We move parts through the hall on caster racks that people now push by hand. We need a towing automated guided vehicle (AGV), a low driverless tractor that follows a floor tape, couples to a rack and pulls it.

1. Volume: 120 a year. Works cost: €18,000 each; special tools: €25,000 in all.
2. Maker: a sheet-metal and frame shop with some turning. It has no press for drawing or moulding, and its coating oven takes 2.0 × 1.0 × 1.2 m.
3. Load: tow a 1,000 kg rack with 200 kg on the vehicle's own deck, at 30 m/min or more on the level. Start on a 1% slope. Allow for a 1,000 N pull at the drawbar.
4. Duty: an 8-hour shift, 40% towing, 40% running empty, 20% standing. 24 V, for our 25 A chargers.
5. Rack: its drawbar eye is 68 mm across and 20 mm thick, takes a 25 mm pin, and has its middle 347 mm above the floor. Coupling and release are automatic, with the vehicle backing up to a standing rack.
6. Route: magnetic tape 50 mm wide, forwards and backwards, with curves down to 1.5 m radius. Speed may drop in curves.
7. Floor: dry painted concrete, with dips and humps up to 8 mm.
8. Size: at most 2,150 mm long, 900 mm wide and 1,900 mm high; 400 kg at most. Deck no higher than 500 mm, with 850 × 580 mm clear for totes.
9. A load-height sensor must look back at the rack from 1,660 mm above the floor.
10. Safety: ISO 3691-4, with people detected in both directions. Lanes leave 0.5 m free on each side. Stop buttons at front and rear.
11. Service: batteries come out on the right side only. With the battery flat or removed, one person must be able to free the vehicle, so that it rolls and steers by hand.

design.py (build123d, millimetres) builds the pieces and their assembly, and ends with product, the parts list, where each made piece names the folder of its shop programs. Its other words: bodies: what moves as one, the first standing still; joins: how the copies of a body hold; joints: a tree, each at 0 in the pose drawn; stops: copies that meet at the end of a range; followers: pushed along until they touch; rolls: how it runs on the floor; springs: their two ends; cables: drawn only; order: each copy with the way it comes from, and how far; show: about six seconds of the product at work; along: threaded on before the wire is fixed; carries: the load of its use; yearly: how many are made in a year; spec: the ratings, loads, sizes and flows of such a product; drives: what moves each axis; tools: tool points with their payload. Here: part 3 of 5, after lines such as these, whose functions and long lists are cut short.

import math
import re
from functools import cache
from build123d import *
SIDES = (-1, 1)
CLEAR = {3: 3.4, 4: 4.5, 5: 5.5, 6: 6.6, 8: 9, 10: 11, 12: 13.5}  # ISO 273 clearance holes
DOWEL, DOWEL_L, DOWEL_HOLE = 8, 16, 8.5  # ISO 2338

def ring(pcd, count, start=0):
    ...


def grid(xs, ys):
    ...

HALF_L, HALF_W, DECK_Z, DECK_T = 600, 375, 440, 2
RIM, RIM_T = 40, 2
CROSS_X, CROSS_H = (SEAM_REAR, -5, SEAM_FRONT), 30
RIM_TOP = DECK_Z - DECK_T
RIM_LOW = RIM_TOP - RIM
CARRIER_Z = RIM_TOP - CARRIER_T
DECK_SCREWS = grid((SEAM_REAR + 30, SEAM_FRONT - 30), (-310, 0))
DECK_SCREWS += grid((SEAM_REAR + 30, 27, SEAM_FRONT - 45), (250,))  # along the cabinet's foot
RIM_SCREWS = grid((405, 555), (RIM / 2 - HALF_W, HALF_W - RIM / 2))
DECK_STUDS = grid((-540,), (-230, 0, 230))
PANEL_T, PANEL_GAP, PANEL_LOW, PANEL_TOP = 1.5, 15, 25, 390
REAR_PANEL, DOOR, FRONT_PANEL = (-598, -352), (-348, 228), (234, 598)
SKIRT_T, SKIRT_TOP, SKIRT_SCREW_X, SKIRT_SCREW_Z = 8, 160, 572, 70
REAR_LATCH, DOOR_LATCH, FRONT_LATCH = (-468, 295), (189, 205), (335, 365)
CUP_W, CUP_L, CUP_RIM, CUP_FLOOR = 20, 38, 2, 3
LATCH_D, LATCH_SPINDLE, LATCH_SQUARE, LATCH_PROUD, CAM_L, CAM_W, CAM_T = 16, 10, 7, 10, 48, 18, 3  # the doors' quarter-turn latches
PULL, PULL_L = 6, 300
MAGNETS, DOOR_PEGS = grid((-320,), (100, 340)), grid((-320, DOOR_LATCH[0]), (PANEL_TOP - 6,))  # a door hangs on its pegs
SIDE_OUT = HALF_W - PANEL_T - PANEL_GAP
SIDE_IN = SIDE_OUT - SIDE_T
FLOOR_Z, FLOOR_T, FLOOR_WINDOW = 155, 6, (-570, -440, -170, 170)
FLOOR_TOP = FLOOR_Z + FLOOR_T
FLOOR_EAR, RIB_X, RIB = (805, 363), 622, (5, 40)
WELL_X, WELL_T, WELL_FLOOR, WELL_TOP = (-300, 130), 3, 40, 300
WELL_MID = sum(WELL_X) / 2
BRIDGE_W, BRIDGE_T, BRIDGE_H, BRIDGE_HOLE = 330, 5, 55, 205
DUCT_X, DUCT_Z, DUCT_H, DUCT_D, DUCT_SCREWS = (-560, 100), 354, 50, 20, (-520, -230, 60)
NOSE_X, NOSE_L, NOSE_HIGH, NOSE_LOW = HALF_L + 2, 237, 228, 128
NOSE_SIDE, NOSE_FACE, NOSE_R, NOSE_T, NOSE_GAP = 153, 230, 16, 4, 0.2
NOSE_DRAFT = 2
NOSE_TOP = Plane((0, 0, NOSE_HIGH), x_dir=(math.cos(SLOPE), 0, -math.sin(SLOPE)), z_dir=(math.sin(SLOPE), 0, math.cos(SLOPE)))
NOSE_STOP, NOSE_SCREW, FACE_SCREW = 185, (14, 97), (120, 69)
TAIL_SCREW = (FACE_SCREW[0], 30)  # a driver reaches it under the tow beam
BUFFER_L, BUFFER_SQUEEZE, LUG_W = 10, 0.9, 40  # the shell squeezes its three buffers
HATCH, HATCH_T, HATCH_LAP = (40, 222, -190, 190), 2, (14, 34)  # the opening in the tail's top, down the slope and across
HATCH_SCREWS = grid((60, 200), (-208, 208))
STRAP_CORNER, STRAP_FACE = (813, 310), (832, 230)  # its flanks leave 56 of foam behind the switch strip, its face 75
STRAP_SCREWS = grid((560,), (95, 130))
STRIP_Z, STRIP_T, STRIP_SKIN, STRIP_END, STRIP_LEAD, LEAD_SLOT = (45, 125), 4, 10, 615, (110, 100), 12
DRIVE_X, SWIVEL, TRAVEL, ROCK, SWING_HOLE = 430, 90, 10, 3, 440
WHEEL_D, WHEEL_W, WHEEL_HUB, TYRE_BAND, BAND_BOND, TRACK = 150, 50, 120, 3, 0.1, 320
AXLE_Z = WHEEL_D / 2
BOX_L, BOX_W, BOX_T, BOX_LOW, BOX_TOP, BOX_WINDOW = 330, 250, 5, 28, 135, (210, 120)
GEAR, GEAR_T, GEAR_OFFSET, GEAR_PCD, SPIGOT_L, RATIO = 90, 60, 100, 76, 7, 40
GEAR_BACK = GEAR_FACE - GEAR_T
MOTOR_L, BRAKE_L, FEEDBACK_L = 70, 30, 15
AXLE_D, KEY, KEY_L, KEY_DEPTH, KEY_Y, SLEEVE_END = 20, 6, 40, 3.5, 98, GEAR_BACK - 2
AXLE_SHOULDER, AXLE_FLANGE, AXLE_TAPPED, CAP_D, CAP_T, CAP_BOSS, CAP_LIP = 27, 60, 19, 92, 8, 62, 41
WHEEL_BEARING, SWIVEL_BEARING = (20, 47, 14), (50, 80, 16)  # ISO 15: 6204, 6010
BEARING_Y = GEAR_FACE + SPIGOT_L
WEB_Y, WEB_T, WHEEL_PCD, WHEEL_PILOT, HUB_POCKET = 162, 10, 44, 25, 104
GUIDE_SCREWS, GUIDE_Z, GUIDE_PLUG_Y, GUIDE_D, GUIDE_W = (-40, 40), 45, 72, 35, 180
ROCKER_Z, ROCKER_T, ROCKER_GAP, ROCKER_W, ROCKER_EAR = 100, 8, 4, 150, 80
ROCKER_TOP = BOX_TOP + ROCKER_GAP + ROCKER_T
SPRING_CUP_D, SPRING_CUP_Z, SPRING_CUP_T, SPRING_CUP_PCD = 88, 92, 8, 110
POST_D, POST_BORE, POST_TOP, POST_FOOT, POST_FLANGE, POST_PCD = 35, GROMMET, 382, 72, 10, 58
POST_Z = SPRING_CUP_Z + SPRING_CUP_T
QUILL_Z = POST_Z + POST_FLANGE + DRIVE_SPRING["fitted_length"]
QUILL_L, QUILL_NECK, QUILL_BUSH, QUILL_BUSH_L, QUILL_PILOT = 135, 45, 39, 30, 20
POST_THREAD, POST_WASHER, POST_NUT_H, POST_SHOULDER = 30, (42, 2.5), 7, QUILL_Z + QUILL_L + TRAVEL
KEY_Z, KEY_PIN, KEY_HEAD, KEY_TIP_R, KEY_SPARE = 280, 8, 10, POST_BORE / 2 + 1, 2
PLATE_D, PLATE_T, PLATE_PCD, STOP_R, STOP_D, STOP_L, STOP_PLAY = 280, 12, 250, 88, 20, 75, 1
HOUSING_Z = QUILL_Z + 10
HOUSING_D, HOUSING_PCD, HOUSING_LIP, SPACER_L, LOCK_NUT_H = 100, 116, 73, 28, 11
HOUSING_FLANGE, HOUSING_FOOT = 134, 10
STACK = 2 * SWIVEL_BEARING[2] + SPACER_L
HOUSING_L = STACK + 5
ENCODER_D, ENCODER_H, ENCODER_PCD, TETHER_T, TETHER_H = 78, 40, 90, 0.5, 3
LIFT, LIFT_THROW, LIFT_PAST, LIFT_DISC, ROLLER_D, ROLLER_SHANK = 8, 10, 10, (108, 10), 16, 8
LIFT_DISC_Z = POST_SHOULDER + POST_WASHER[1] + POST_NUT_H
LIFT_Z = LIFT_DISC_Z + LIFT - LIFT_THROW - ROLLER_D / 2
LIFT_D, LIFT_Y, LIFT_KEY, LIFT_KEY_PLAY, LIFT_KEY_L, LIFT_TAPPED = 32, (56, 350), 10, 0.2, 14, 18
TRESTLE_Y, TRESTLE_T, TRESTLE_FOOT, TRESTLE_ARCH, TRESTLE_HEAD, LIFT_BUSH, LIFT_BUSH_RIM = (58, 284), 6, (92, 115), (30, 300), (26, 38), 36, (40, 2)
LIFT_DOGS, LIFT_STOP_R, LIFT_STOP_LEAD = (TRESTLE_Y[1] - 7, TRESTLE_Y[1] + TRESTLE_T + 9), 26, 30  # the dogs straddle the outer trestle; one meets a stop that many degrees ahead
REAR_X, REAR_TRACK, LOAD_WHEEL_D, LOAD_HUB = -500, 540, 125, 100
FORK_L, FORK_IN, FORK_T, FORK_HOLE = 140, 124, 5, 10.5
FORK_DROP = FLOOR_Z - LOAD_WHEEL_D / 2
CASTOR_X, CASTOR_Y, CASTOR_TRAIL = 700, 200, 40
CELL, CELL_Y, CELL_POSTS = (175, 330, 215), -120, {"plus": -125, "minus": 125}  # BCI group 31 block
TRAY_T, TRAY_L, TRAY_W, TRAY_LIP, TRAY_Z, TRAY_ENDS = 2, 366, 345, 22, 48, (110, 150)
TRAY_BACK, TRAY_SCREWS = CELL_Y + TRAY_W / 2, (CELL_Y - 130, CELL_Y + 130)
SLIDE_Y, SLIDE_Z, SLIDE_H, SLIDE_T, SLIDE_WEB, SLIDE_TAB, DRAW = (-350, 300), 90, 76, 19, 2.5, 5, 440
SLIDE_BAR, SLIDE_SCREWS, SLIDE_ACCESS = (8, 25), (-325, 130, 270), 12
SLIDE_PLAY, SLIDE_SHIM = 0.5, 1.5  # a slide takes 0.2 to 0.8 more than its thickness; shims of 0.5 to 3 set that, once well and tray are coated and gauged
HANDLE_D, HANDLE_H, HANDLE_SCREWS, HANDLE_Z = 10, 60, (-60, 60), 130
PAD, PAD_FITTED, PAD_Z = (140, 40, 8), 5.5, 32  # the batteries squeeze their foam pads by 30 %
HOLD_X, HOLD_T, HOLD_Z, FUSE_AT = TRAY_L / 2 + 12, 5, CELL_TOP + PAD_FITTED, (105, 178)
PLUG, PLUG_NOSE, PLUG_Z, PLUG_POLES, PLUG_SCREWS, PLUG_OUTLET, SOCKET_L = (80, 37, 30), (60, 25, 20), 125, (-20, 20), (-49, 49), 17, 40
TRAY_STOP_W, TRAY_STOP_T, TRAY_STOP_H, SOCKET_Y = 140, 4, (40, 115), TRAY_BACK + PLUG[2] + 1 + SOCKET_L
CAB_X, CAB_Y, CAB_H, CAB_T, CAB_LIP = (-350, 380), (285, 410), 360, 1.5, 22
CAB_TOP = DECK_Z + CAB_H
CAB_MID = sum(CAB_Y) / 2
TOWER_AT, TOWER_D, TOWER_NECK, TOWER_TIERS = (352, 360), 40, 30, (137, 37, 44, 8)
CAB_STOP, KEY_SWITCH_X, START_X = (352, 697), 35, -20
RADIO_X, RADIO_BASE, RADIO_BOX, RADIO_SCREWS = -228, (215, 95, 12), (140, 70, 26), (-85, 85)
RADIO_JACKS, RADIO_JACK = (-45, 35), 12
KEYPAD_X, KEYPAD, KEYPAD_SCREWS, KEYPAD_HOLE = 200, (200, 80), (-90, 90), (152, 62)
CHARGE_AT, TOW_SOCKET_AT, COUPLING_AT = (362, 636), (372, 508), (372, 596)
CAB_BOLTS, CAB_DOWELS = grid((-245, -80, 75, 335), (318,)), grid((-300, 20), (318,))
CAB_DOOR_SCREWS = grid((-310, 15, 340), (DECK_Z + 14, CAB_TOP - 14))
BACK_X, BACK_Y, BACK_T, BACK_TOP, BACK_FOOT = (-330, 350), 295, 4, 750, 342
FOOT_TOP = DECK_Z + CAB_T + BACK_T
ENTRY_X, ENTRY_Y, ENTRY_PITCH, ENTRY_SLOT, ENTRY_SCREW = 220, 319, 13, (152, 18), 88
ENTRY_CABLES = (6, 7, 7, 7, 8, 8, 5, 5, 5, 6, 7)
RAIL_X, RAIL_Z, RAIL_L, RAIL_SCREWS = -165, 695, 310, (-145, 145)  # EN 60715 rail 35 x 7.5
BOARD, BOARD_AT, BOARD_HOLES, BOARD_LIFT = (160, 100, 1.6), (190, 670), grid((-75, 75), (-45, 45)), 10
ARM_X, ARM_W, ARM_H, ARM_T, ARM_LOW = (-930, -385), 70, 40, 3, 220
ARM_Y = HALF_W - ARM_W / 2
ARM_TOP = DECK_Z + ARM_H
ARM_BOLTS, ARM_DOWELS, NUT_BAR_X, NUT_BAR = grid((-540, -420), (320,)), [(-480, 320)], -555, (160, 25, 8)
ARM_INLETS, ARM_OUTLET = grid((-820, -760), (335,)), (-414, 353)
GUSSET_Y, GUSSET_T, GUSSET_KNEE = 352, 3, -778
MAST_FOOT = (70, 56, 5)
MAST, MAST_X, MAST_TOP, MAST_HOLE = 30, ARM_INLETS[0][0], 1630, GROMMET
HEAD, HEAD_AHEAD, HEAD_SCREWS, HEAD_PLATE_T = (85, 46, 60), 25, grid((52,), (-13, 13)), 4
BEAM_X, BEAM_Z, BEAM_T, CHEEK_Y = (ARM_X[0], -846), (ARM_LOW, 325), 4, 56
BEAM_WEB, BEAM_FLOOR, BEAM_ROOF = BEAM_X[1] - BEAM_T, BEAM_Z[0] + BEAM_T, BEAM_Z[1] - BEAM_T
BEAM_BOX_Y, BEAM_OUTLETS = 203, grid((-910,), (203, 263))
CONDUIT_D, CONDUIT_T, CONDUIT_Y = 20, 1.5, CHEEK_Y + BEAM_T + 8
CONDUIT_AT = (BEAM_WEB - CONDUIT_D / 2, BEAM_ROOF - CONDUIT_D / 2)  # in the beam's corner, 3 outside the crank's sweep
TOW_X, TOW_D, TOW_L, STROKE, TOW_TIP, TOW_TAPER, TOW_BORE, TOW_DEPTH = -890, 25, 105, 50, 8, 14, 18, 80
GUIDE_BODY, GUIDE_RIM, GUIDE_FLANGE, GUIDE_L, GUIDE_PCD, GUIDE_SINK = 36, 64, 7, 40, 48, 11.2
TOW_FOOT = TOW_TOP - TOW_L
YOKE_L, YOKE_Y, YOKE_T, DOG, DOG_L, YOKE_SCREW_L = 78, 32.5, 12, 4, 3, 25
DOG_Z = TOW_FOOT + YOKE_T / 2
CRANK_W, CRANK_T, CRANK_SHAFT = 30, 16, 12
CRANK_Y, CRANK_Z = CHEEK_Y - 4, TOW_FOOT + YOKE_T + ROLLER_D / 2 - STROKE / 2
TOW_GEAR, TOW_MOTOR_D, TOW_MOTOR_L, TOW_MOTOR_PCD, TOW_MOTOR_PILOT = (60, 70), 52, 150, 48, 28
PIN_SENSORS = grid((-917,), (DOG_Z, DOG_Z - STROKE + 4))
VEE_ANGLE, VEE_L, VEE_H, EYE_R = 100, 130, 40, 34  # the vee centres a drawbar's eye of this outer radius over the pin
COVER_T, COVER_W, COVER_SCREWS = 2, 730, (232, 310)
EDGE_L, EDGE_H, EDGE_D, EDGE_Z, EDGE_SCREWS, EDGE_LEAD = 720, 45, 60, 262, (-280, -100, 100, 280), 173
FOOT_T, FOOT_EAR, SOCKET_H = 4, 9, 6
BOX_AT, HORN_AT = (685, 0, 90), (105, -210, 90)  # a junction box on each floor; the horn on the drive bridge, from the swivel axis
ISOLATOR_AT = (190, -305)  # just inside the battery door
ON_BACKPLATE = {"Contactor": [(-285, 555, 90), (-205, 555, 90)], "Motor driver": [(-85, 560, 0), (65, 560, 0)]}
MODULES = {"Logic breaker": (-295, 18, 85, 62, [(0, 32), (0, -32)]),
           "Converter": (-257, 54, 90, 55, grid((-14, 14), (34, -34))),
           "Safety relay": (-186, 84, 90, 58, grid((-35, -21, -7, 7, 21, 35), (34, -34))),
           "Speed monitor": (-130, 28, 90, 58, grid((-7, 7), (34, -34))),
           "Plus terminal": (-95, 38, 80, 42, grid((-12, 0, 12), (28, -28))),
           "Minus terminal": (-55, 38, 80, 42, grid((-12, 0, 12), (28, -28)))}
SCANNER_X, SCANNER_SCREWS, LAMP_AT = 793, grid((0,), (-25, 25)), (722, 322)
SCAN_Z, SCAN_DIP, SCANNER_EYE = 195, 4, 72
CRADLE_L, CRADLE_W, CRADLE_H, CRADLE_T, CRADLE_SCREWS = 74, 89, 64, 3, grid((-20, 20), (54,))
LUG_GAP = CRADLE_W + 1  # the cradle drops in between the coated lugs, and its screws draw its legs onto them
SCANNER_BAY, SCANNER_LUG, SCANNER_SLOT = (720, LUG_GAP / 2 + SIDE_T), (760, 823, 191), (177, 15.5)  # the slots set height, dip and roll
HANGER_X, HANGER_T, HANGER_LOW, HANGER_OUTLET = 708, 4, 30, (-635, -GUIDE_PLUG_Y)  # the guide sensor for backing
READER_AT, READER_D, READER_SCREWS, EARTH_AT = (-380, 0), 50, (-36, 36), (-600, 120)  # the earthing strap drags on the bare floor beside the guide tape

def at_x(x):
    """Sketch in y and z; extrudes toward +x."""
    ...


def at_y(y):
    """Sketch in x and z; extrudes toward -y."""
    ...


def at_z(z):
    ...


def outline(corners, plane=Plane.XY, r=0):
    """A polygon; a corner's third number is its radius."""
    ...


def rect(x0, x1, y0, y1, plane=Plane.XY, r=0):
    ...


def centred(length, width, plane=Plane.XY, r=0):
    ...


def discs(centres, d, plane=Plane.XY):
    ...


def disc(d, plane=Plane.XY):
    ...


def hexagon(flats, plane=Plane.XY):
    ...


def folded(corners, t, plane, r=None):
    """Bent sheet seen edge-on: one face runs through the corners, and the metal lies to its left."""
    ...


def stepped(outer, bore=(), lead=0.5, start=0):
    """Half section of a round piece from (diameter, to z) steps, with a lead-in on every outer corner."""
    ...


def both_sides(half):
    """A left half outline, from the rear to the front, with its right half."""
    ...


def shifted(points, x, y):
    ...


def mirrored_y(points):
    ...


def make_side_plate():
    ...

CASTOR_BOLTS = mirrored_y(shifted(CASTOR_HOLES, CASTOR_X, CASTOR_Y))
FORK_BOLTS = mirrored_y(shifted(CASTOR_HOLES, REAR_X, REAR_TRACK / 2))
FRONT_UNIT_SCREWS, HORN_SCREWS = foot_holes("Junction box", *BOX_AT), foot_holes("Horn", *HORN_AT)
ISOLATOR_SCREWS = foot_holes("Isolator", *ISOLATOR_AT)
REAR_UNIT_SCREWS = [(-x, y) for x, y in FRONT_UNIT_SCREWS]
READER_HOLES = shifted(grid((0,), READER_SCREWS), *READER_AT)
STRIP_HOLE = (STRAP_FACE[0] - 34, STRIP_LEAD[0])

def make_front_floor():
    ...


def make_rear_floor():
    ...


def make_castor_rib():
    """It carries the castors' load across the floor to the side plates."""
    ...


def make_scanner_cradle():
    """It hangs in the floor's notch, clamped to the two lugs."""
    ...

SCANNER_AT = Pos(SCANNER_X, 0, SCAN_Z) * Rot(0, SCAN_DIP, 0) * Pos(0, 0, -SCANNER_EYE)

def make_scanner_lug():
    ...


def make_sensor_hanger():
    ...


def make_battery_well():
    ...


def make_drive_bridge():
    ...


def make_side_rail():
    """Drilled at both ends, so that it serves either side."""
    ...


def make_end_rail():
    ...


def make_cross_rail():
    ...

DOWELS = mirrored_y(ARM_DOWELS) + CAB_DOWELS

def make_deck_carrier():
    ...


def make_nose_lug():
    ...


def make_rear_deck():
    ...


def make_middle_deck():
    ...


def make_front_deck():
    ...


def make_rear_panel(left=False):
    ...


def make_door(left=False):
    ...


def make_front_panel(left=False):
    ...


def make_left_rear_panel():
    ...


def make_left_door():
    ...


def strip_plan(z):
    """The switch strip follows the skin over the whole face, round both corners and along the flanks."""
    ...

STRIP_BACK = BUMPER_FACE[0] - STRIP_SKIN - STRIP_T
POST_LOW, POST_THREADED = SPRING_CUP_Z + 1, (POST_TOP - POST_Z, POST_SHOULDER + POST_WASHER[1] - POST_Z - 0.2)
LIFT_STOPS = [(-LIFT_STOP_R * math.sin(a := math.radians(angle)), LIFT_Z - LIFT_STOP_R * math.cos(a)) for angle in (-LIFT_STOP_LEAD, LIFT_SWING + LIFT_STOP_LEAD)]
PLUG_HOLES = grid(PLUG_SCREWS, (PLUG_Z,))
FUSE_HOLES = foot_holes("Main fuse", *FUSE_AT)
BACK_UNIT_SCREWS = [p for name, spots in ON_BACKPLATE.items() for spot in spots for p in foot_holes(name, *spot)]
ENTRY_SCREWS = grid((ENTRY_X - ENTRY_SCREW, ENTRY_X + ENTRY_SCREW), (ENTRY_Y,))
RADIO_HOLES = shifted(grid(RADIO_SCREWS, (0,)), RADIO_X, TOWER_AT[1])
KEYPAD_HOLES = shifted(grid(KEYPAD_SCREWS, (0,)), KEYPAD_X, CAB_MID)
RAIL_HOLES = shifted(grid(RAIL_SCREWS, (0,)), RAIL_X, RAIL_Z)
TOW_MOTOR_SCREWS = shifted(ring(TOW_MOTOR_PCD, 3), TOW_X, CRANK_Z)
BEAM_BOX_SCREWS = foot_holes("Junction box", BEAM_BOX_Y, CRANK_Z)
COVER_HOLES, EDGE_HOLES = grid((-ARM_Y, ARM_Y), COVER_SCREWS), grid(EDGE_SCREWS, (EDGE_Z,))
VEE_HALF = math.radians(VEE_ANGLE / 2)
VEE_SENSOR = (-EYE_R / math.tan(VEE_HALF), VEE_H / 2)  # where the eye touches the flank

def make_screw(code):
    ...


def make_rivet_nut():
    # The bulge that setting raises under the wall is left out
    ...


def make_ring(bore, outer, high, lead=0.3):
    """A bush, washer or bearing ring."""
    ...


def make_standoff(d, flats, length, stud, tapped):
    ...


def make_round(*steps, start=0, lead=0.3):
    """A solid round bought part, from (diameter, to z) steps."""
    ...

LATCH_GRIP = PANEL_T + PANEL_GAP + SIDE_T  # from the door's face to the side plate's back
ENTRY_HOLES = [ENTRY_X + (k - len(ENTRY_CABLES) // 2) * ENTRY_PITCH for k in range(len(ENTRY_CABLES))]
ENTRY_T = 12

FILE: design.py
def make_cable_entry():
    # Its split rubber inserts grip their cables; they are drawn as plain holes
    with BuildPart() as block:
        extrude(centred(2 * ENTRY_SCREW + 16, 28, r=4), ENTRY_T)
        for x, d in zip(ENTRY_HOLES, ENTRY_CABLES):
            with Locations((x - ENTRY_X, 0)):
                Hole(d / 2 + 0.25)
        with Locations(*grid((-ENTRY_SCREW, ENTRY_SCREW), (0,))):
            Hole(CLEAR[4] / 2)
    return block.part


def make_duct():
    y = DUCT_H / 2
    half = [(0, y), (DUCT_D, y), (DUCT_D, 7), (DUCT_D - 2, 7), (DUCT_D - 2, y - 2), (2, y - 2)]
    with BuildPart() as duct:
        extrude(outline([(v, u) for u, v in both_sides(half)], at_x(DUCT_X[0])), DUCT_X[1] - DUCT_X[0])
        with Locations(*grid(DUCT_SCREWS, (0,))):
            Hole(CLEAR[5] / 2)
    return duct.part


SCANNER_BODY, SCANNER_TAIL = (70, 75, 46), (-62, 40)  # the nose's mouth leaves it 105 degrees of view
SCANNER_SOCKET, M12_PLUG = (-50, 0, SCANNER_BODY[2] + 2), (15, 45)  # IEC 61076-2-101: the plug stands upright behind the head


def make_scanner():
    low, top = SCANNER_EYE - 12, SCANNER_EYE + 16  # its window
    with BuildPart() as scanner:
        extrude(centred(*SCANNER_BODY[:2], r=14), SCANNER_BODY[2])
        extrude(rect(SCANNER_TAIL[0], 0, -SCANNER_TAIL[1] / 2, SCANNER_TAIL[1] / 2, r=5), SCANNER_BODY[2])
        revolve(outline([(0, 40), (34, 40), (34, low - 2), (27, low), (31, top, 3), (27, top + 6, 3), (0, top + 6)], Plane.XZ), Axis.Z)
        extrude(discs([SCANNER_SOCKET[:2]], M12_PLUG[0]), SCANNER_SOCKET[2])
        extrude(discs([SCANNER_SOCKET[:2]], 12, at_z(SCANNER_SOCKET[2])), 8)
        extrude(discs(SCANNER_SCREWS, 5), 12, mode=Mode.SUBTRACT)
    return scanner.part


def make_scanner_plug():
    d, length = M12_PLUG
    with BuildPart() as plug:
        revolve(stepped([(d, 14), (d - 2, length - 10), (9, length)]), Axis.Z)
        extrude(disc(12), 10, mode=Mode.SUBTRACT)
    return plug.part


LAMP_PLUG = (0, -14, 60)


def make_lamp_stem():
    with BuildPart() as stem:
        revolve(stepped([(6, 0), (16, 72), (45, 84)], start=-8), Axis.Z)
        extrude(hexagon(22), 8)
        extrude(discs([(0, LAMP_PLUG[2])], 10, at_y(0)), -LAMP_PLUG[1])
    return stem.part


def make_lamp_dome():
    with BuildPart() as dome:
        revolve(outline([(0, 84), (21, 84), (20, 140, 14), (0, 140)], Plane.XZ), Axis.Z)
    return dome.part


def make_reader():
    with BuildPart() as reader:
        revolve(stepped([(READER_D, 0), (12, FLOOR_T + SOCKET_H)], start=45 - FLOOR_Z), Axis.Z)
        extrude(centred(60, 90, r=8), -FOOT_T)
        with Locations(*grid((0,), READER_SCREWS)):
            Hole(CLEAR[5] / 2)
    return reader.part


def make_earth_strap():
    with BuildPart() as strap:
        extrude(folded([(12, 0), (-25, 0), (-25, -90), (-70, 3 - FLOOR_Z), (-110, 3 - FLOOR_Z)], 3, at_y(0)), 12, both=True)
        extrude(disc(CLEAR[5]), -3, mode=Mode.SUBTRACT)
    return strap.part

def make_switch_strip():
    with BuildPart() as strip:
        extrude(strip_plan(STRIP_Z[0]), STRIP_Z[1] - STRIP_Z[0])
        extrude(discs([STRIP_LEAD], 9, at_x(STRIP_BACK)), -SOCKET_H)
    return strip.part


def make_safety_edge():
    """A hollow rubber profile with closed ends on a rail, drawn solid"""
    z = EDGE_H / 2
    with BuildPart() as edge:
        extrude(outline(both_sides([(-EDGE_D, z - 6, 12), (-14, z, 0), (0, z, 0)]), at_y(0)), EDGE_L / 2, both=True)
        extrude(discs([(EDGE_LEAD, 0)], 12, at_x(0)), COVER_T + SOCKET_H)
        extrude(discs(grid(EDGE_SCREWS, (0,)), 5, at_x(0)), -10, mode=Mode.SUBTRACT)
    return edge.part


def make_stop_button():
    # Its 22 mm barrel passes the legend plate and the wall; the ring nut and the contact block on it are one piece here
    with BuildPart() as button:
        revolve(outline([(0, -16), (11, -16), (11, 1), (15, 1), (15, 13), (11, 13), (11, 19), (20, 21), (20, 33, 4), (0, 36)], Plane.XZ), Axis.Z)
    return button.part


BLOCK_L, BLOCK_PLUG = 44, (-21, 0, 20)


def make_contact_block():
    with BuildPart() as block:
        extrude(disc(32), 12)
        extrude(centred(30, 30, at_z(12), 2), BLOCK_L - 12)
        extrude(discs([BLOCK_PLUG[1:]], 10, at_x(BLOCK_PLUG[0])), 8)
        extrude(disc(22), 18, mode=Mode.SUBTRACT)
    return block.part


CONTROL_L = 42


def make_control(head, high, grip=0):
    """A 22 mm button, key switch or socket."""
    with BuildPart() as control:
        revolve(stepped([(21, -16), (22, 0), (head, high)], start=-CONTROL_L), Axis.Z)
        if grip:
            extrude(centred(head - 2, 7, at_z(high), 2), grip)
    return control.part


def make_panel_nut(d=22, flats=27, high=6):
    with BuildPart() as nut:
        extrude(hexagon(flats), high)
        Hole(d / 2)
    return nut.part


def make_radio_base():
    with BuildPart() as base:
        extrude(centred(*RADIO_BASE[:2], r=8), RADIO_BASE[2], taper=15)
        extrude(disc(14), -12)
        extrude(discs(grid(RADIO_SCREWS, (0,)), 4), 10, mode=Mode.SUBTRACT)
    return base.part


def make_radio():
    with BuildPart() as box:
        extrude(centred(*RADIO_BOX[:2], r=4), RADIO_BOX[2])
        fillet(box.faces().sort_by(Axis.Z)[-1].edges(), 3)
        side, jacks = at_y(-RADIO_BOX[1] / 2), grid(RADIO_JACKS, (RADIO_BOX[2] / 2 - 1,))
        extrude(discs(jacks, RADIO_JACK + 4, side), 2)
        extrude(discs(jacks, RADIO_JACK, side.offset(2)), -8, mode=Mode.SUBTRACT)
    return box.part


def make_keypad():
    with BuildPart() as pad:
        extrude(centred(*KEYPAD, r=4), 3)
        extrude(centred(150, 60, r=2), -22)
        extrude(disc(12), -28)
        extrude(rect(-72, 5, -22, 22, at_z(3), 2), -1, mode=Mode.SUBTRACT)
        with BuildSketch(at_z(3)):
            with Locations((44, 0)), GridLocations(18, 18, 3, 3):
                RectangleRounded(13, 13, 2)
        extrude(amount=1)
        with Locations(*grid(KEYPAD_SCREWS, (0,))):
            Hole(CLEAR[4] / 2)
    return pad.part


def make_mast_sensor():
    with BuildPart() as head:
        with Locations((HEAD_AHEAD, 0, HEAD[2] / 2)):
            Box(*HEAD)
        fillet(head.edges().filter_by(Axis.Z), 4)
        extrude(disc(12), -10)
        extrude(discs([(0, HEAD[2] / 2)], 26, at_x(HEAD_AHEAD - HEAD[0] / 2)), 2, mode=Mode.SUBTRACT)
        extrude(discs(HEAD_SCREWS, 4), 9, mode=Mode.SUBTRACT)
    return head.part


def make_tow_motor():
    """Its z is the output axis, outward from the cheek."""
    with BuildPart() as motor:
        revolve(stepped([(TOW_MOTOR_PILOT, 0), TOW_GEAR, (TOW_MOTOR_D, TOW_MOTOR_L), (12, TOW_MOTOR_L + SOCKET_H)], start=1 - BEAM_T), Axis.Z)
        extrude(disc(CRANK_SHAFT + 0.1, at_z(-BEAM_T)), 30, mode=Mode.SUBTRACT)
        extrude(discs(ring(TOW_MOTOR_PCD, 3), 5), 12, mode=Mode.SUBTRACT)
    return motor.part


def make_tow_shaft():
    end = CRANK_Y - CRANK_T - CHEEK_Y - BEAM_T
    with BuildPart() as shaft:
        revolve(stepped([(CRANK_SHAFT - 0.02, 25)], start=end), Axis.Z)
        extrude(rect(-CRANK_SHAFT, -5, -CRANK_SHAFT, CRANK_SHAFT, at_z(end)), CRANK_T, mode=Mode.SUBTRACT)
    return shaft.part


# ---------------------------------------------------------------- where every copy stands
UP, DOWN, FORE, AFT, LEFT, RIGHT = (0, 0, 1), (0, 0, -1), (1, 0, 0), (-1, 0, 0), (0, 1, 0), (0, -1, 0)
HERE, TURNED = Location(), Rot(0, 0, 180)
DRIVE = Pos(DRIVE_X, 0, 0)
ENDS, HALVES = (HERE, TURNED), (DRIVE, DRIVE * TURNED)  # front and rear; left and right wheel
NOSES = [end * Pos(NOSE_X, 0, FLOOR_TOP) for end in ENDS]


def at(x, y, z, up=UP, along=None):
    return Location(Plane((x, y, z), x_dir=along or (LEFT if up[0] else FORE), z_dir=up))


def on_z(points, z, up=UP, base=HERE):
    return [base * at(x, y, z, up) for x, y in points]


def on_y(points, y, up, base=HERE):
    return [base * at(x, y, z, up) for x, z in points]


def on_x(points, x, up):
    return [at(x, y, z, up) for y, z in points]


def on_sides(points, y, way=1, along=None):
    """Right, then left; way 1 points outward."""
    return [at(x, side * y, z, (0, side * way, 0), along) for side in SIDES for x, z in points]


def at_both_ends(points):
    return [(way * x, z) for way in (1, -1) for x, z in points]


def on_axle(y, up=LEFT, points=((0, 0),)):
    return [half * at(x, y, AXLE_Z + z, up) for half in HALVES for x, z in points]


def on_rear_axle(*spots):
    return [at(REAR_X, side * REAR_TRACK / 2 + y, LOAD_WHEEL_D / 2, up) for side in (1, -1) for y, up in spots]


def on_backplate(x, z, angle=0, lift=0):
    return at(x, BACK_Y + lift, z, LEFT, AFT) * Rot(0, 0, angle)


def on_floor(x, y, angle=0):
    return Location((x, y, FLOOR_TOP), (0, 0, angle))


SWIVEL_RINGS = on_z([(0, 0)], HOUSING_Z, base=DRIVE) + on_z([(0, 0)], HOUSING_Z + STACK - SWIVEL_BEARING[2], base=DRIVE)
REAR_RINGS = on_rear_axle((WHEEL_W / 2 - WHEEL_BEARING[2], LEFT), (WHEEL_BEARING[2] - WHEEL_W / 2, RIGHT))
CASTORS = on_z([(CASTOR_X, CASTOR_Y), (CASTOR_X, -CASTOR_Y)], FLOOR_Z)
HATCH_AT = NOSES[1] * Location(NOSE_TOP)
STOPS = [nose * Location(NOSE_TOP) * Pos(NOSE_STOP, 0, lid) for nose, lid in zip(NOSES, (0, HATCH_T))] + [at(CAB_X[1], *CAB_STOP, FORE, RIGHT) * Rot(0, 0, 180)]
SCANNERS = [end * SCANNER_AT for end in ENDS]
CRADLE_CLAMPS = [scanner * clamp for scanner in SCANNERS for clamp in on_sides(CRADLE_SCREWS, SCANNER_BAY[1])]
LIFT_AT = DRIVE * at(0, LIFT_Y[0], LIFT_Z, LEFT, DOWN)
GUIDES = [DRIVE * Pos(BOX_L / 2, 0, 0), TURNED * Pos(HANGER_X, 0, 0)]
LATCHES = on_sides([DOOR_LATCH], HALF_W, along=UP)
SLIDES = [Pos(WELL_MID, 0, SLIDE_Z) * Rot(0, turn, 0) * Pos(-TRAY_L / 2 - SLIDE_T - SLIDE_PLAY, 0, 0) for turn in (0, 180)]
RUNNERS = [slide * Pos(SLIDE_PLAY, 0, 0) for slide in SLIDES]
BACK_SCREWS = shifted(PLUG_HOLES + FUSE_HOLES, WELL_MID, 0)
ROOF_CONTROLS = [TOWER_AT, (KEY_SWITCH_X, TOWER_AT[1]), (START_X, TOWER_AT[1])]
LAMPS = [end * on_floor(LAMP_AT[0], side * LAMP_AT[1], 90 - 90 * side) for end in ENDS for side in (1, -1)]
TOWER_Z = [CAB_TOP + sum(TOWER_TIERS[:k]) for k in range(len(TOWER_TIERS))]
NOSE_SCREWS = at_both_ends(shifted([NOSE_SCREW], NOSE_X, FLOOR_TOP))
SKIRT_SCREWS = at_both_ends([(SKIRT_SCREW_X, SKIRT_SCREW_Z)])
TOW_MOTOR_AT = at(TOW_X, -CHEEK_Y - BEAM_T, CRANK_Z, RIGHT)
PIN_GUIDE_AT = Pos(TOW_X, 0, BEAM_Z[1] + GUIDE_FLANGE - GUIDE_L)
VEE_AT = Location((TOW_X + EYE_R / math.sin(VEE_HALF), 0, BEAM_Z[1]), (0, 0, -VEE_ANGLE / 2))
SENSOR_L, SENSOR_FACE = 45, YOKE_Y + 2
HEAD_AT = Pos(MAST_X, ARM_Y, MAST_TOP)
GROMMETS = {"Deep grommet": {"Front floor-1": [on_floor(*STRIP_HOLE)], "Rear floor-1": [TURNED * on_floor(*STRIP_HOLE), on_floor(*HANGER_OUTLET)],
                             **{f"Bumper strap-{k}": [end * at(STRAP_FACE[0], *STRIP_LEAD, AFT)] for k, end in enumerate(ENDS, 1)}},
            "Grommet": {"Tow beam-1": on_z(BEAM_OUTLETS, BEAM_Z[1]), "Left arm-1": on_z(ARM_INLETS, DECK_Z, DOWN) + on_z([ARM_OUTLET], ARM_TOP),
                        "Swivel post-1": [DRIVE * at(0, 0, POST_LOW, DOWN), DRIVE * Pos(0, 0, POST_TOP)]}}


def nose_lean(z):
    return z * math.tan(math.radians(NOSE_DRAFT))


def on_faces(inset):
    """The fixing in the nose's face and the one in the tail's, that far behind the skin."""
    return [nose * at(NOSE_L - nose_lean(z) - inset, y, z, FORE) for nose, (y, z) in zip(NOSES, (FACE_SCREW, TAIL_SCREW))]


def on_nose_skin(lift):
    """A washer's lower edge bears on the drafted skin."""
    proud = lift + nose_lean(5)
    return on_sides(NOSE_SCREWS, HALF_W - nose_lean(NOSE_SCREW[1]) + proud) + on_faces(-proud)


LUG_INSET = NOSE_T + BUFFER_L - BUFFER_SQUEEZE

PLACES = {
    "Battery well": [Pos(WELL_MID, 0, WELL_FLOOR)],
    "Side plate": [Pos(0, -SIDE_OUT, 0), Pos(0, SIDE_IN, 0)],
    "Front floor": [Pos(0, 0, FLOOR_Z)], "Rear floor": [Pos(0, 0, FLOOR_Z)],
    "Drive bridge": [DRIVE * Pos(0, 0, HOUSING_Z)],
    "Side rail": [end * Pos(0, HALF_W - RIM / 2, RIM_LOW + RIM / 2) for end in ENDS[::-1]],
    "End rail": [end * at(HALF_L - RIM / 2, 0, RIM_LOW + RIM / 2, along=RIGHT) for end in ENDS],
    "Cross rail": [at(x, 0, CARRIER_Z - CROSS_H / 2, along=LEFT) for x in CROSS_X],
    "Deck carrier": [Pos(0, 0, CARRIER_Z)], "Castor rib": [on_floor(RIB_X, 0)],
    "Nose lug": [on_floor(buffer.position.X, buffer.position.Y, turn) for buffer, turn in zip(on_faces(LUG_INSET), (0, 180))],
    "Scanner lug": [end * Pos(0, y, 0) for end in ENDS for y in (-SCANNER_BAY[1], LUG_GAP / 2)],
    "Scanner cradle": SCANNERS, "Cradle washer": CRADLE_CLAMPS, "Cradle screw": [clamp * Pos(0, 0, 1) for clamp in CRADLE_CLAMPS],
    "Sensor hanger": GUIDES[1:], "Dowel": on_z(DOWELS, CARRIER_Z),
    "Rear deck": [Pos(0, 0, RIM_TOP)], "Middle deck": [Pos(0, 0, RIM_TOP)], "Front deck": [Pos(0, 0, RIM_TOP)],
    "Rivet nut": on_z(RIM_SCREWS, RIM_TOP), "Deck screw": on_z(DECK_SCREWS + RIM_SCREWS, DECK_Z), "Deck stud": on_z(DECK_STUDS, DECK_Z),
    "Rear panel": [Pos(0, -HALF_W, 0)], "Battery door": [Pos(0, -HALF_W, 0)], "Front panel": [Pos(0, -HALF_W, 0)],
    "Left rear panel": [Pos(0, HALF_W, 0)], "Left door": [Pos(0, HALF_W, 0)], "Left front panel": [Pos(0, HALF_W, 0)],
    **{name: [Pos(0, -HALF_W, 0), Pos(0, HALF_W + SKIRT_T, 0)] for name in ("Rear skirt", "Door skirt", "Front skirt")},
    "Door pull": on_z(mirrored_y([(DOOR[1] - 3 - PULL / 2, HALF_W + PULL / 2)]), PANEL_TOP - 3 - PULL_L),
    "Round cup": on_sides([REAR_LATCH], SIDE_OUT),
    "Oval cup": on_sides([FRONT_LATCH], SIDE_OUT),
    "Latch screw": on_sides([REAR_LATCH, FRONT_LATCH], SIDE_OUT + CUP_FLOOR),
    "Latch body": LATCHES, "Latch knob": LATCHES, "Latch nut": [latch * at(0, 0, -PANEL_T, DOWN) for latch in LATCHES],
    "Latch cam": on_sides([DOOR_LATCH], SIDE_IN), "Cam screw": [latch * at(0, 0, -LATCH_GRIP - CAM_T, DOWN) for latch in LATCHES],
    "Door magnet": on_sides(MAGNETS, SIDE_OUT), "Door peg": on_sides(DOOR_PEGS, SIDE_OUT),
    "Panel standoff": on_sides(SKIRT_SCREWS, SIDE_OUT), "Skirt screw": on_sides(SKIRT_SCREWS, HALF_W),
    "Nose": NOSES[:1], "Tail": NOSES[1:], "Left window": NOSES, "Right window": NOSES,
    "Tail hatch": [HATCH_AT], "Hatch nut": on_z(HATCH_SCREWS, 0, base=HATCH_AT), "Hatch screw": on_z(HATCH_SCREWS, HATCH_T, base=HATCH_AT),
    "Nose buffer": on_sides(NOSE_SCREWS, SIDE_OUT) + on_faces(LUG_INSET), "Nose washer": on_nose_skin(0), "Nose screw": on_nose_skin(1),
    "Bumper strap": ENDS, "Bumper": ENDS, "Switch strip": ENDS,
    "Strap screw": on_sides(at_both_ends(STRAP_SCREWS), SIDE_OUT),
    # drive unit
    "Motor frame": [DRIVE], "Gearbox": HALVES, "Wheel motor": HALVES, "Output sleeve": on_axle(0),
    "Wheel brake": on_axle(GEAR_BACK - MOTOR_L, RIGHT, [(-GEAR_OFFSET, 0)]),
    "Wheel encoder": on_axle(GEAR_BACK - MOTOR_L - BRAKE_L, RIGHT, [(-GEAR_OFFSET, 0)]),
    "Stub axle": on_axle(0), "Axle key": [half * at(AXLE_D / 2 - KEY_DEPTH, KEY_Y, AXLE_Z, FORE) for half in HALVES],
    "Axle washer": on_axle(SLEEVE_END, RIGHT), "Axle screw": on_axle(SLEEVE_END - 4, RIGHT),
    "Axle inner ring": on_axle(BEARING_Y), "Axle outer ring": on_axle(BEARING_Y),
    "Bearing cap": on_axle(BOX_W / 2), "Cap screw": on_axle(BOX_W / 2 + CAP_T, LEFT, ring(GEAR_PCD, 4, 45)),
    **dict.fromkeys(("Drive hub", "Drive band", "Drive tyre"), on_axle((TRACK - WHEEL_W) / 2)),
    "Wheel screw": on_axle(WEB_Y + WEB_T, LEFT, ring(WHEEL_PCD, 6)),
    "Guide sensor": GUIDES,
    "Guide sensor screw": [guide * at(GUIDE_D, y, GUIDE_Z, FORE) for guide in GUIDES for y in GUIDE_SCREWS],
    "Rocker plate": [DRIVE],
    "Rocker bush": [half * at(BOX_L / 2 + ROCKER_GAP + ROCKER_T, 0, ROCKER_Z, AFT) for half in HALVES],
    **dict.fromkeys(("Rocker pin", "Rocker shim"), [half * at(BOX_L / 2, 0, ROCKER_Z, FORE) for half in HALVES]),
    "Rocker nut": [half * at(BOX_L / 2 - BOX_T, 0, ROCKER_Z, AFT) for half in HALVES],
    "Stop pin": on_z([(-STOP_R, 0)], ROCKER_TOP - ROCKER_T - 2, base=DRIVE),
    "Spring cup": [DRIVE * Pos(0, 0, SPRING_CUP_Z)],
    "Cup screw": on_z(ring(SPRING_CUP_PCD, 4, 45), ROCKER_TOP + SPRING_CUP_T, base=DRIVE),
    "Swivel post": [DRIVE * Pos(0, 0, POST_Z)], "Post screw": on_z(ring(POST_PCD, 4, 45), SPRING_CUP_Z, DOWN, DRIVE),
    "Drive spring": [DRIVE * Pos(0, 0, POST_Z + POST_FLANGE)],
    "Quill": [DRIVE * Pos(0, 0, QUILL_Z)],
    "Quill bush": [DRIVE * at(0, 0, QUILL_Z - QUILL_PILOT + QUILL_BUSH_L, DOWN), DRIVE * at(0, 0, QUILL_Z + QUILL_L - QUILL_BUSH_L)],
    "Key pin": [DRIVE * at(0, 0, KEY_Z, FORE)],
    "Post washer": [DRIVE * Pos(0, 0, POST_SHOULDER)], "Post nut": [DRIVE * Pos(0, 0, z) for z in (POST_SHOULDER + POST_WASHER[1], LIFT_DISC_Z + LIFT_DISC[1])],
    "Swivel inner ring": SWIVEL_RINGS, "Swivel outer ring": SWIVEL_RINGS,
    "Inner spacer": [DRIVE * Pos(0, 0, HOUSING_Z + SWIVEL_BEARING[2])], "Outer spacer": [DRIVE * Pos(0, 0, HOUSING_Z + SWIVEL_BEARING[2])],
    "Lock nut": [DRIVE * Pos(0, 0, HOUSING_Z + STACK)],
    "Swivel housing": [DRIVE * Pos(0, 0, HOUSING_Z)], "Housing screw": on_z(ring(HOUSING_PCD, 6), HOUSING_Z + HOUSING_FOOT, base=DRIVE),
    "Top plate": [DRIVE * Pos(0, 0, HOUSING_Z - PLATE_T)], "Drive bolt": on_z(ring(PLATE_PCD, 4, 45), HOUSING_Z + BRIDGE_T, base=DRIVE),
    **dict.fromkeys(("Swivel encoder", "Encoder hub", "Encoder tether"), [DRIVE * Pos(0, 0, HOUSING_Z + HOUSING_L)]),
    "Encoder screw": on_z(ring(ENCODER_PCD, 2), HOUSING_Z + HOUSING_L + TETHER_T, base=DRIVE),
    "Hub set screw": [DRIVE * at(0, -(QUILL_NECK - 0.03) / 2 - 6, HOUSING_Z + HOUSING_L + ENCODER_H + 6, RIGHT)],
    # hand lift
    "Lift disc": [DRIVE * Pos(0, 0, LIFT_DISC_Z)], "Lift trestle": [DRIVE * Pos(0, y, 0) for y in TRESTLE_Y],
    "Lift bush": [DRIVE * at(0, TRESTLE_Y[0], LIFT_Z, RIGHT), DRIVE * at(0, TRESTLE_Y[1] + TRESTLE_T, LIFT_Z, LEFT)],
    "Lift shaft": [LIFT_AT], "Lift roller": [LIFT_AT * at(LIFT_THROW, 0, 0, DOWN)],
    "Lift dog": [DRIVE * at(0, y, LIFT_Z - (LIFT_D - 0.1) / 2, DOWN) for y in LIFT_DOGS], "Lift stop": on_y(LIFT_STOPS, TRESTLE_Y[1], RIGHT, DRIVE),
    "Key plug": [DRIVE * at(0, HALF_W, LIFT_Z, LEFT)],
    # load wheels
    "Rear fork": on_z([(REAR_X, REAR_TRACK / 2), (REAR_X, -REAR_TRACK / 2)], FLOOR_Z),
    "Rear axle": on_rear_axle((-FORK_IN / 2, LEFT)), **dict.fromkeys(("Rear hub", "Rear band", "Rear tyre"), on_rear_axle((-WHEEL_W / 2, LEFT))),
    "Rear inner ring": REAR_RINGS, "Rear outer ring": REAR_RINGS,
    "Axle spacer": on_rear_axle((WHEEL_W / 2, LEFT), (-WHEEL_W / 2, RIGHT)),
    "Rear axle screw": on_rear_axle((FORK_IN / 2 + FORK_T, LEFT), (-FORK_IN / 2 - FORK_T, RIGHT)),
    "Castor plate": CASTORS, "Castor fork": CASTORS,
    "Castor wheel": [castor * at(-CASTOR_TRAIL, 0, -FORK_DROP, LEFT) for castor in CASTORS],
    "Wheel bolt": on_z(CASTOR_BOLTS + FORK_BOLTS, FLOOR_Z - FORK_T, DOWN), "Wheel nut": on_z(CASTOR_BOLTS + FORK_BOLTS, FLOOR_TOP),
    # batteries
    "Slide bar": [slide * Pos(-SLIDE_SHIM, 0, 0) for slide in SLIDES], "Slide shim": SLIDES, "Tray slide": SLIDES, "Slide runner": RUNNERS,
    "Slide screw": [slide * at(SLIDE_WEB, y, 0, FORE) for slide in SLIDES for y in SLIDE_SCREWS],
    "Tray screw": [runner * at(SLIDE_T - SLIDE_WEB, y, 0, AFT) for runner in RUNNERS for y in TRAY_SCREWS],
    "Battery tray": [Pos(WELL_MID, CELL_Y, TRAY_Z)], "Tray stop": [Pos(WELL_MID, 0, WELL_FLOOR)],
    "Wall nut": [runner * at(SLIDE_T + TRAY_T, y, 0, FORE) for runner in RUNNERS for y in TRAY_SCREWS] + on_y(BACK_SCREWS, TRAY_BACK - TRAY_T, RIGHT),
    "Tray handle": [at(WELL_MID, TRAY_BACK - TRAY_W, HANDLE_Z, RIGHT)],
    "Handle screw": on_y([(WELL_MID + x, HANDLE_Z) for x in HANDLE_SCREWS], TRAY_BACK - TRAY_W + TRAY_T, LEFT),
    "Battery plug": [at(WELL_MID, TRAY_BACK, PLUG_Z, LEFT, AFT)], "Battery socket": [at(WELL_MID, SOCKET_Y, PLUG_Z, RIGHT)],
    "Plug screw": on_y(BACK_SCREWS[:2], TRAY_BACK + FOOT_T, LEFT) + on_y(BACK_SCREWS[:2], SOCKET_Y - FOOT_T, RIGHT),
    # The two batteries stand head to tail: the rear one's plus and the front one's minus lie toward the door, where the series link joins them.
    "Battery": [Pos(WELL_MID, CELL_Y, TRAY_Z + TRAY_T) * half * Pos(-(CELL[0] + 0.6) / 2, 0, 0) for half in ENDS],
    "Battery pad": [Pos(WELL_MID, CELL_Y, TRAY_Z + PAD_Z) * half * wall for half in ENDS for wall in (at(TRAY_L / 2 - TRAY_T, 0, 0, AFT), at(0, TRAY_W / 2 - TRAY_T, 0, RIGHT))]
                   + on_z([(WELL_MID, CELL_Y)], HOLD_Z, DOWN),
    "Hold-down bar": [Pos(WELL_MID, CELL_Y, HOLD_Z)],
    "Main fuse": on_y(shifted([FUSE_AT], WELL_MID, 0), TRAY_BACK, LEFT), "Fuse screw": on_y(BACK_SCREWS[2:], TRAY_BACK + FOOT_T, LEFT),
    "Tray nut": on_z([(WELL_MID + side * HOLD_X, CELL_Y) for side in SIDES], HOLD_Z - TRAY_T, DOWN),
    "Hold-down screw": on_z([(WELL_MID + side * HOLD_X, CELL_Y) for side in SIDES], HOLD_Z + HOLD_T),
    # electrics in the chassis
    "Junction box": [on_floor(way * BOX_AT[0], *BOX_AT[1:]) for way in (1, -1)] + on_x([(BEAM_BOX_Y, CRANK_Z)], BEAM_WEB, AFT),
    "Horn": [DRIVE * Location((*HORN_AT[:2], HOUSING_Z + BRIDGE_T), (0, 0, HORN_AT[2]))],
    "Unit screw": on_z(FRONT_UNIT_SCREWS + REAR_UNIT_SCREWS, FLOOR_TOP + FOOT_T) + on_z(HORN_SCREWS, HOUSING_Z + BRIDGE_T + FOOT_T, base=DRIVE),
    "Isolator": [on_floor(*ISOLATOR_AT)], "Isolator screw": on_z(ISOLATOR_SCREWS, FLOOR_Z, DOWN),
    **{name: [place for places in seats.values() for place in places] for name, seats in GROMMETS.items()},
    "Scanner": SCANNERS, "Scanner plug": [scanner * Pos(SCANNER_SOCKET) for scanner in SCANNERS],
    "Scanner screw": [screw for scanner in SCANNERS for screw in on_z(SCANNER_SCREWS, -CRADLE_T, DOWN, scanner)],
    "Lamp stem": LAMPS, "Lamp dome": LAMPS, "Tag reader": on_z([READER_AT], FLOOR_Z), "Reader screw": on_z(READER_HOLES, FLOOR_Z - FOOT_T, DOWN),
    "Earthing strap": on_z([EARTH_AT], FLOOR_Z), "Earthing screw": on_z([EARTH_AT], FLOOR_Z - 3, DOWN),
    "Cable duct": [at(0, SIDE_IN, DUCT_Z, RIGHT)], "Duct screw": on_y(grid(DUCT_SCREWS, (DUCT_Z,)), SIDE_IN - 2, RIGHT),
    "Stop button": STOPS, "Stop plate": STOPS,
    "Contact block": [stop * at(0, 0, -wall, DOWN) for stop, wall in zip(STOPS, (NOSE_T, HATCH_T, CAB_T))],
    # cabinet
    "Cabinet": [HERE], "Cabinet front": [Pos(CAB_X[1] - CAB_T, 0, 0)], "Cabinet back": [Pos(CAB_X[0], 0, 0)], "Cabinet door": [Pos(0, CAB_Y[1] - CAB_T, 0)], "Backplate": [HERE],
    "Door nut": on_y(CAB_DOOR_SCREWS, CAB_Y[1] - 2 * CAB_T, RIGHT), "Door screw": on_y(CAB_DOOR_SCREWS, CAB_Y[1], LEFT),

    "Foot nut": on_z(CAB_BOLTS, FOOT_TOP), "Cabinet bolt": on_z(CAB_BOLTS, CARRIER_Z, DOWN),
    "Cable entry": [Pos(ENTRY_X, ENTRY_Y, FOOT_TOP)], "Entry screw": on_z(ENTRY_SCREWS, FOOT_TOP + ENTRY_T),
    **{name: [on_backplate(*spot) for spot in spots] for name, spots in ON_BACKPLATE.items()},
    "Backplate screw": on_y(BACK_UNIT_SCREWS, BACK_Y + FOOT_T, LEFT),
    "Mounting rail": [on_backplate(RAIL_X, RAIL_Z)], "Rail screw": on_y(RAIL_HOLES, BACK_Y + 1, LEFT),
    **{name: [on_backplate(sizes[0], RAIL_Z)] for name, sizes in MODULES.items()},
    "Board standoff": on_y(shifted(BOARD_HOLES, *BOARD_AT), BACK_Y, LEFT),
    "Controller board": [on_backplate(*BOARD_AT, lift=BOARD_LIFT)],
    "Board screw": on_y(shifted(BOARD_HOLES, *BOARD_AT), BACK_Y + BOARD_LIFT + BOARD[2], LEFT),
    **{name: on_z([TOWER_AT], z) for name, z in zip(("Tower body", "Amber tier", "Red tier", "Tower cap"), TOWER_Z)},
    "Key switch": on_z(ROOF_CONTROLS[1:2], CAB_TOP), "Start button": on_z(ROOF_CONTROLS[2:], CAB_TOP),
    "Charge socket": on_x([CHARGE_AT], CAB_X[0], AFT), "Tow socket": on_x([TOW_SOCKET_AT], CAB_X[0], AFT), "Coupling socket": on_x([COUPLING_AT], CAB_X[0], AFT),
    "Panel nut": on_z(ROOF_CONTROLS, CAB_TOP - CAB_T, DOWN) + on_x([CHARGE_AT, TOW_SOCKET_AT, COUPLING_AT], CAB_X[0] + CAB_T, FORE),
    "Radio base": on_z([(RADIO_X, TOWER_AT[1])], CAB_TOP), "Radio": on_z([(RADIO_X, TOWER_AT[1])], CAB_TOP + RADIO_BASE[2]),
    "Radio screw": on_z(RADIO_HOLES, CAB_TOP - CAB_T, DOWN),
    "Operator panel": on_z([(KEYPAD_X, CAB_MID)], CAB_TOP), "Keypad nut": on_z(KEYPAD_HOLES, CAB_TOP - CAB_T, DOWN), "Keypad screw": on_z(KEYPAD_HOLES, CAB_TOP + 3),
    # coupling
    "Right arm": [Pos(ARM_X[0], -ARM_Y, ARM_TOP - ARM_H / 2)], "Left arm": [Pos(ARM_X[0], ARM_Y, ARM_TOP - ARM_H / 2)],
    "Arm post": [at(ARM_X[0] + ARM_H / 2, side * ARM_Y, ARM_TOP, AFT, DOWN) for side in SIDES],
    "Arm cap": [at(ARM_X[1] - ARM_T, side * ARM_Y, ARM_TOP - ARM_H / 2, FORE) for side in SIDES] + [at(ARM_X[0] + ARM_H / 2, side * ARM_Y, ARM_LOW + ARM_T, DOWN, LEFT) for side in SIDES],
    "Nut bar": [Pos(NUT_BAR_X, side * ARM_BOLTS[0][1], CARRIER_Z - NUT_BAR[2] / 2) for side in SIDES],
    "Arm bolt": on_z(mirrored_y(ARM_BOLTS), DECK_Z + ARM_T), "Arm plug": on_z(mirrored_y(ARM_BOLTS), ARM_TOP),
    "Gusset": [Pos(0, -GUSSET_Y - GUSSET_T, 0), Pos(0, GUSSET_Y, 0)],
    "Tow beam": [HERE], "Tow cheek": [Pos(0, -CHEEK_Y - BEAM_T, 0), Pos(0, CHEEK_Y, 0)], "Drawbar guide": [VEE_AT],
    "Conduit": on_y([CONDUIT_AT], -CONDUIT_Y, LEFT), "Conduit bush": on_sides([CONDUIT_AT], CONDUIT_Y),
    "Mast foot": [Pos(MAST_X, ARM_Y, ARM_TOP)], "Mast": [at(MAST_X, ARM_Y, ARM_TOP + MAST_FOOT[2], AFT, UP)], "Head plate": [HEAD_AT],
    "Mast sensor": [HEAD_AT * Pos(0, 0, HEAD_PLATE_T)], "Head screw": on_z(HEAD_SCREWS, 0, DOWN, HEAD_AT),
    "Tow cover": [Pos(BEAM_X[0], 0, 0)], "Cover screw": on_x(COVER_HOLES, BEAM_X[0] - COVER_T, AFT),
    "Safety edge": [Pos(BEAM_X[0] - COVER_T, 0, EDGE_Z)], "Edge screw": on_x(EDGE_HOLES, BEAM_X[0], FORE),
    "Pin guide": [PIN_GUIDE_AT], "Guide screw": on_z(ring(GUIDE_PCD, 3, 180), GUIDE_L, base=PIN_GUIDE_AT),
    "Tow pin": [Pos(TOW_X, 0, TOW_FOOT)], "Pin yoke": [Pos(TOW_X, 0, DOG_Z)], **dict.fromkeys(("Tow spring", "Spring rod"), [Pos(TOW_X, 0, BEAM_FLOOR)]),
    "Yoke screw": [at(TOW_X - TOW_D / 2 + DOG_L - YOKE_SCREW_L, 0, DOG_Z, AFT)],
    "Tow motor": [TOW_MOTOR_AT], "Tow motor shaft": [TOW_MOTOR_AT], "Tow motor screw": on_y(TOW_MOTOR_SCREWS, -CHEEK_Y, LEFT),
    "Crank": [Pos(TOW_X, CRANK_T / 2 - CRANK_Y, CRANK_Z)], "Crank screw": [at(TOW_X - CRANK_W / 2, CRANK_T / 2 - CRANK_Y, CRANK_Z, AFT)],
    "Crank roller": [at(TOW_X, CRANK_T - CRANK_Y, CRANK_Z + STROKE / 2, LEFT)],
    "Proximity switch": on_y(PIN_SENSORS, SENSOR_FACE, LEFT), "Rack sensor": on_y([VEE_SENSOR], 1, LEFT, VEE_AT),
    "Switch nut": on_y(PIN_SENSORS, CHEEK_Y, RIGHT) + on_y(PIN_SENSORS, CHEEK_Y + BEAM_T, LEFT) + on_y([VEE_SENSOR], BEAM_T, LEFT, VEE_AT),
    "Box screw": on_x(BEAM_BOX_SCREWS, BEAM_WEB - FOOT_T, AFT),
}

# The screws of drive unit, lift, rear axles, latches, coupling and tow pin take thread-locking adhesive; only the axle screws list it as a join
STANDARD = {
    "Deck screw": "ISO7380 M5x12", "Latch screw": "ISO4762 M5x8", "Skirt screw": "ISO4762 M5x8", "Nose screw": "ISO7380 M5x10", "Strap screw": "ISO4762 M5x10",
    "Door peg": "ISO4762 M5x6", "Fuse screw": "ISO4762 M5x8", "Plug screw": "ISO4762 M5x8", "Handle screw": "ISO7380 M5x10", "Cam screw": "ISO7380 M5x8",
    "Hatch screw": "ISO7380 M5x10", "Cradle screw": "ISO4762 M5x10", "Lift dog": "ISO4762 M8x12", "Lift stop": "ISO4762 M8x12",
    "Edge screw": "ISO7380 M5x10", "Box screw": "ISO4762 M5x8", "Isolator screw": "ISO4762 M5x12",
    "Axle screw": "ISO4762 M8x20", "Cap screw": "ISO4762 M6x25", "Wheel screw": "ISO4762 M6x20", "Guide sensor screw": "ISO4762 M5x40",
    "Cup screw": "ISO4762 M6x16", "Post screw": "ISO4762 M6x16", "Housing screw": "ISO4762 M8x20", "Drive bolt": "ISO4762 M10x16",
    "Encoder screw": "ISO4762 M4x8", "Hub set screw": "ISO4026 M4x6", "Rear axle screw": "ISO4762 M10x20", "Wheel bolt": "ISO4762 M10x25",
    "Slide screw": "ISO7380 M5x10", "Tray screw": "ISO7380 M5x8", "Hold-down screw": "ISO4762 M6x12", "Unit screw": "ISO4762 M5x10",
    "Scanner screw": "ISO4762 M5x12", "Reader screw": "ISO4762 M5x10", "Earthing screw": "ISO7380 M5x10", "Duct screw": "ISO7380 M5x8", "Door screw": "ISO7380 M4x8",
    "Cabinet bolt": "ISO4762 M6x20", "Entry screw": "ISO4762 M4x16", "Backplate screw": "ISO4762 M4x8", "Rail screw": "ISO7380 M4x6",
    "Board screw": "ISO4762 M3x6", "Radio screw": "ISO4762 M4x10", "Keypad screw": "ISO7380 M4x8", "Arm bolt": "ISO4762 M8x20",
    "Head screw": "ISO4762 M4x12", "Cover screw": "ISO7380 M5x8", "Guide screw": "ISO10642 M5x12", "Tow motor screw": "ISO7380 M5x12", "Crank screw": "ISO4026 M5x10",
}


def copies(name, piece=None):
    piece = make_screw(STANDARD[name]) if piece is None else piece
    return [place * piece for place in PLACES[name]]


if __name__ == "__main__":
    assembly = Compound(children=[
        *copies("Battery well", make_battery_well()),  # Battery well
        *copies("Side plate", make_side_plate()),  # Side plate
        *copies("Front floor", make_front_floor()),  # Front floor
        *copies("Rear floor", make_rear_floor()),  # Rear floor
        *copies("Drive bridge", make_drive_bridge()),  # Drive bridge
        *copies("Side rail", make_side_rail()),  # Side rail
        *copies("End rail", make_end_rail()),  # End rail
        *copies("Cross rail", make_cross_rail()),  # Cross rail
        *copies("Deck carrier", make_deck_carrier()),  # Deck carrier
        *copies("Castor rib", make_castor_rib()),  # Castor rib
        *copies("Nose lug", make_nose_lug()),  # Nose lug
        *copies("Scanner lug", make_scanner_lug()),  # Scanner lug
        *copies("Scanner cradle", make_scanner_cradle()),  # Scanner cradle
        *copies("Cradle washer", make_ring(5.3, 10, 1, 0)),  # Cradle washer
        *copies("Cradle screw"),  # Cradle screw
        *copies("Sensor hanger", make_sensor_hanger()),  # Sensor hanger
        *copies("Dowel", make_round((DOWEL, DOWEL_L), lead=0.8)),  # Dowel
        *copies("Rear deck", make_rear_deck()),  # Rear deck
        *copies("Middle deck", make_middle_deck()),  # Middle deck
        *copies("Front deck", make_front_deck()),  # Front deck
        *copies("Rivet nut", make_rivet_nut()),  # Rivet nut
        *copies("Deck screw"),  # Deck screw
        *copies("Deck stud", make_standoff(6, 10, 20, 8, 10)),  # Deck stud
        *copies("Rear panel", make_rear_panel()),  # Rear panel
        *copies("Battery door", make_door()),  # Battery door
        *copies("Front panel", make_front_panel()),  # Front panel
        *copies("Left rear panel", make_left_rear_panel()),  # Left rear panel
        *copies("Left door", make_left_door()),  # Left door
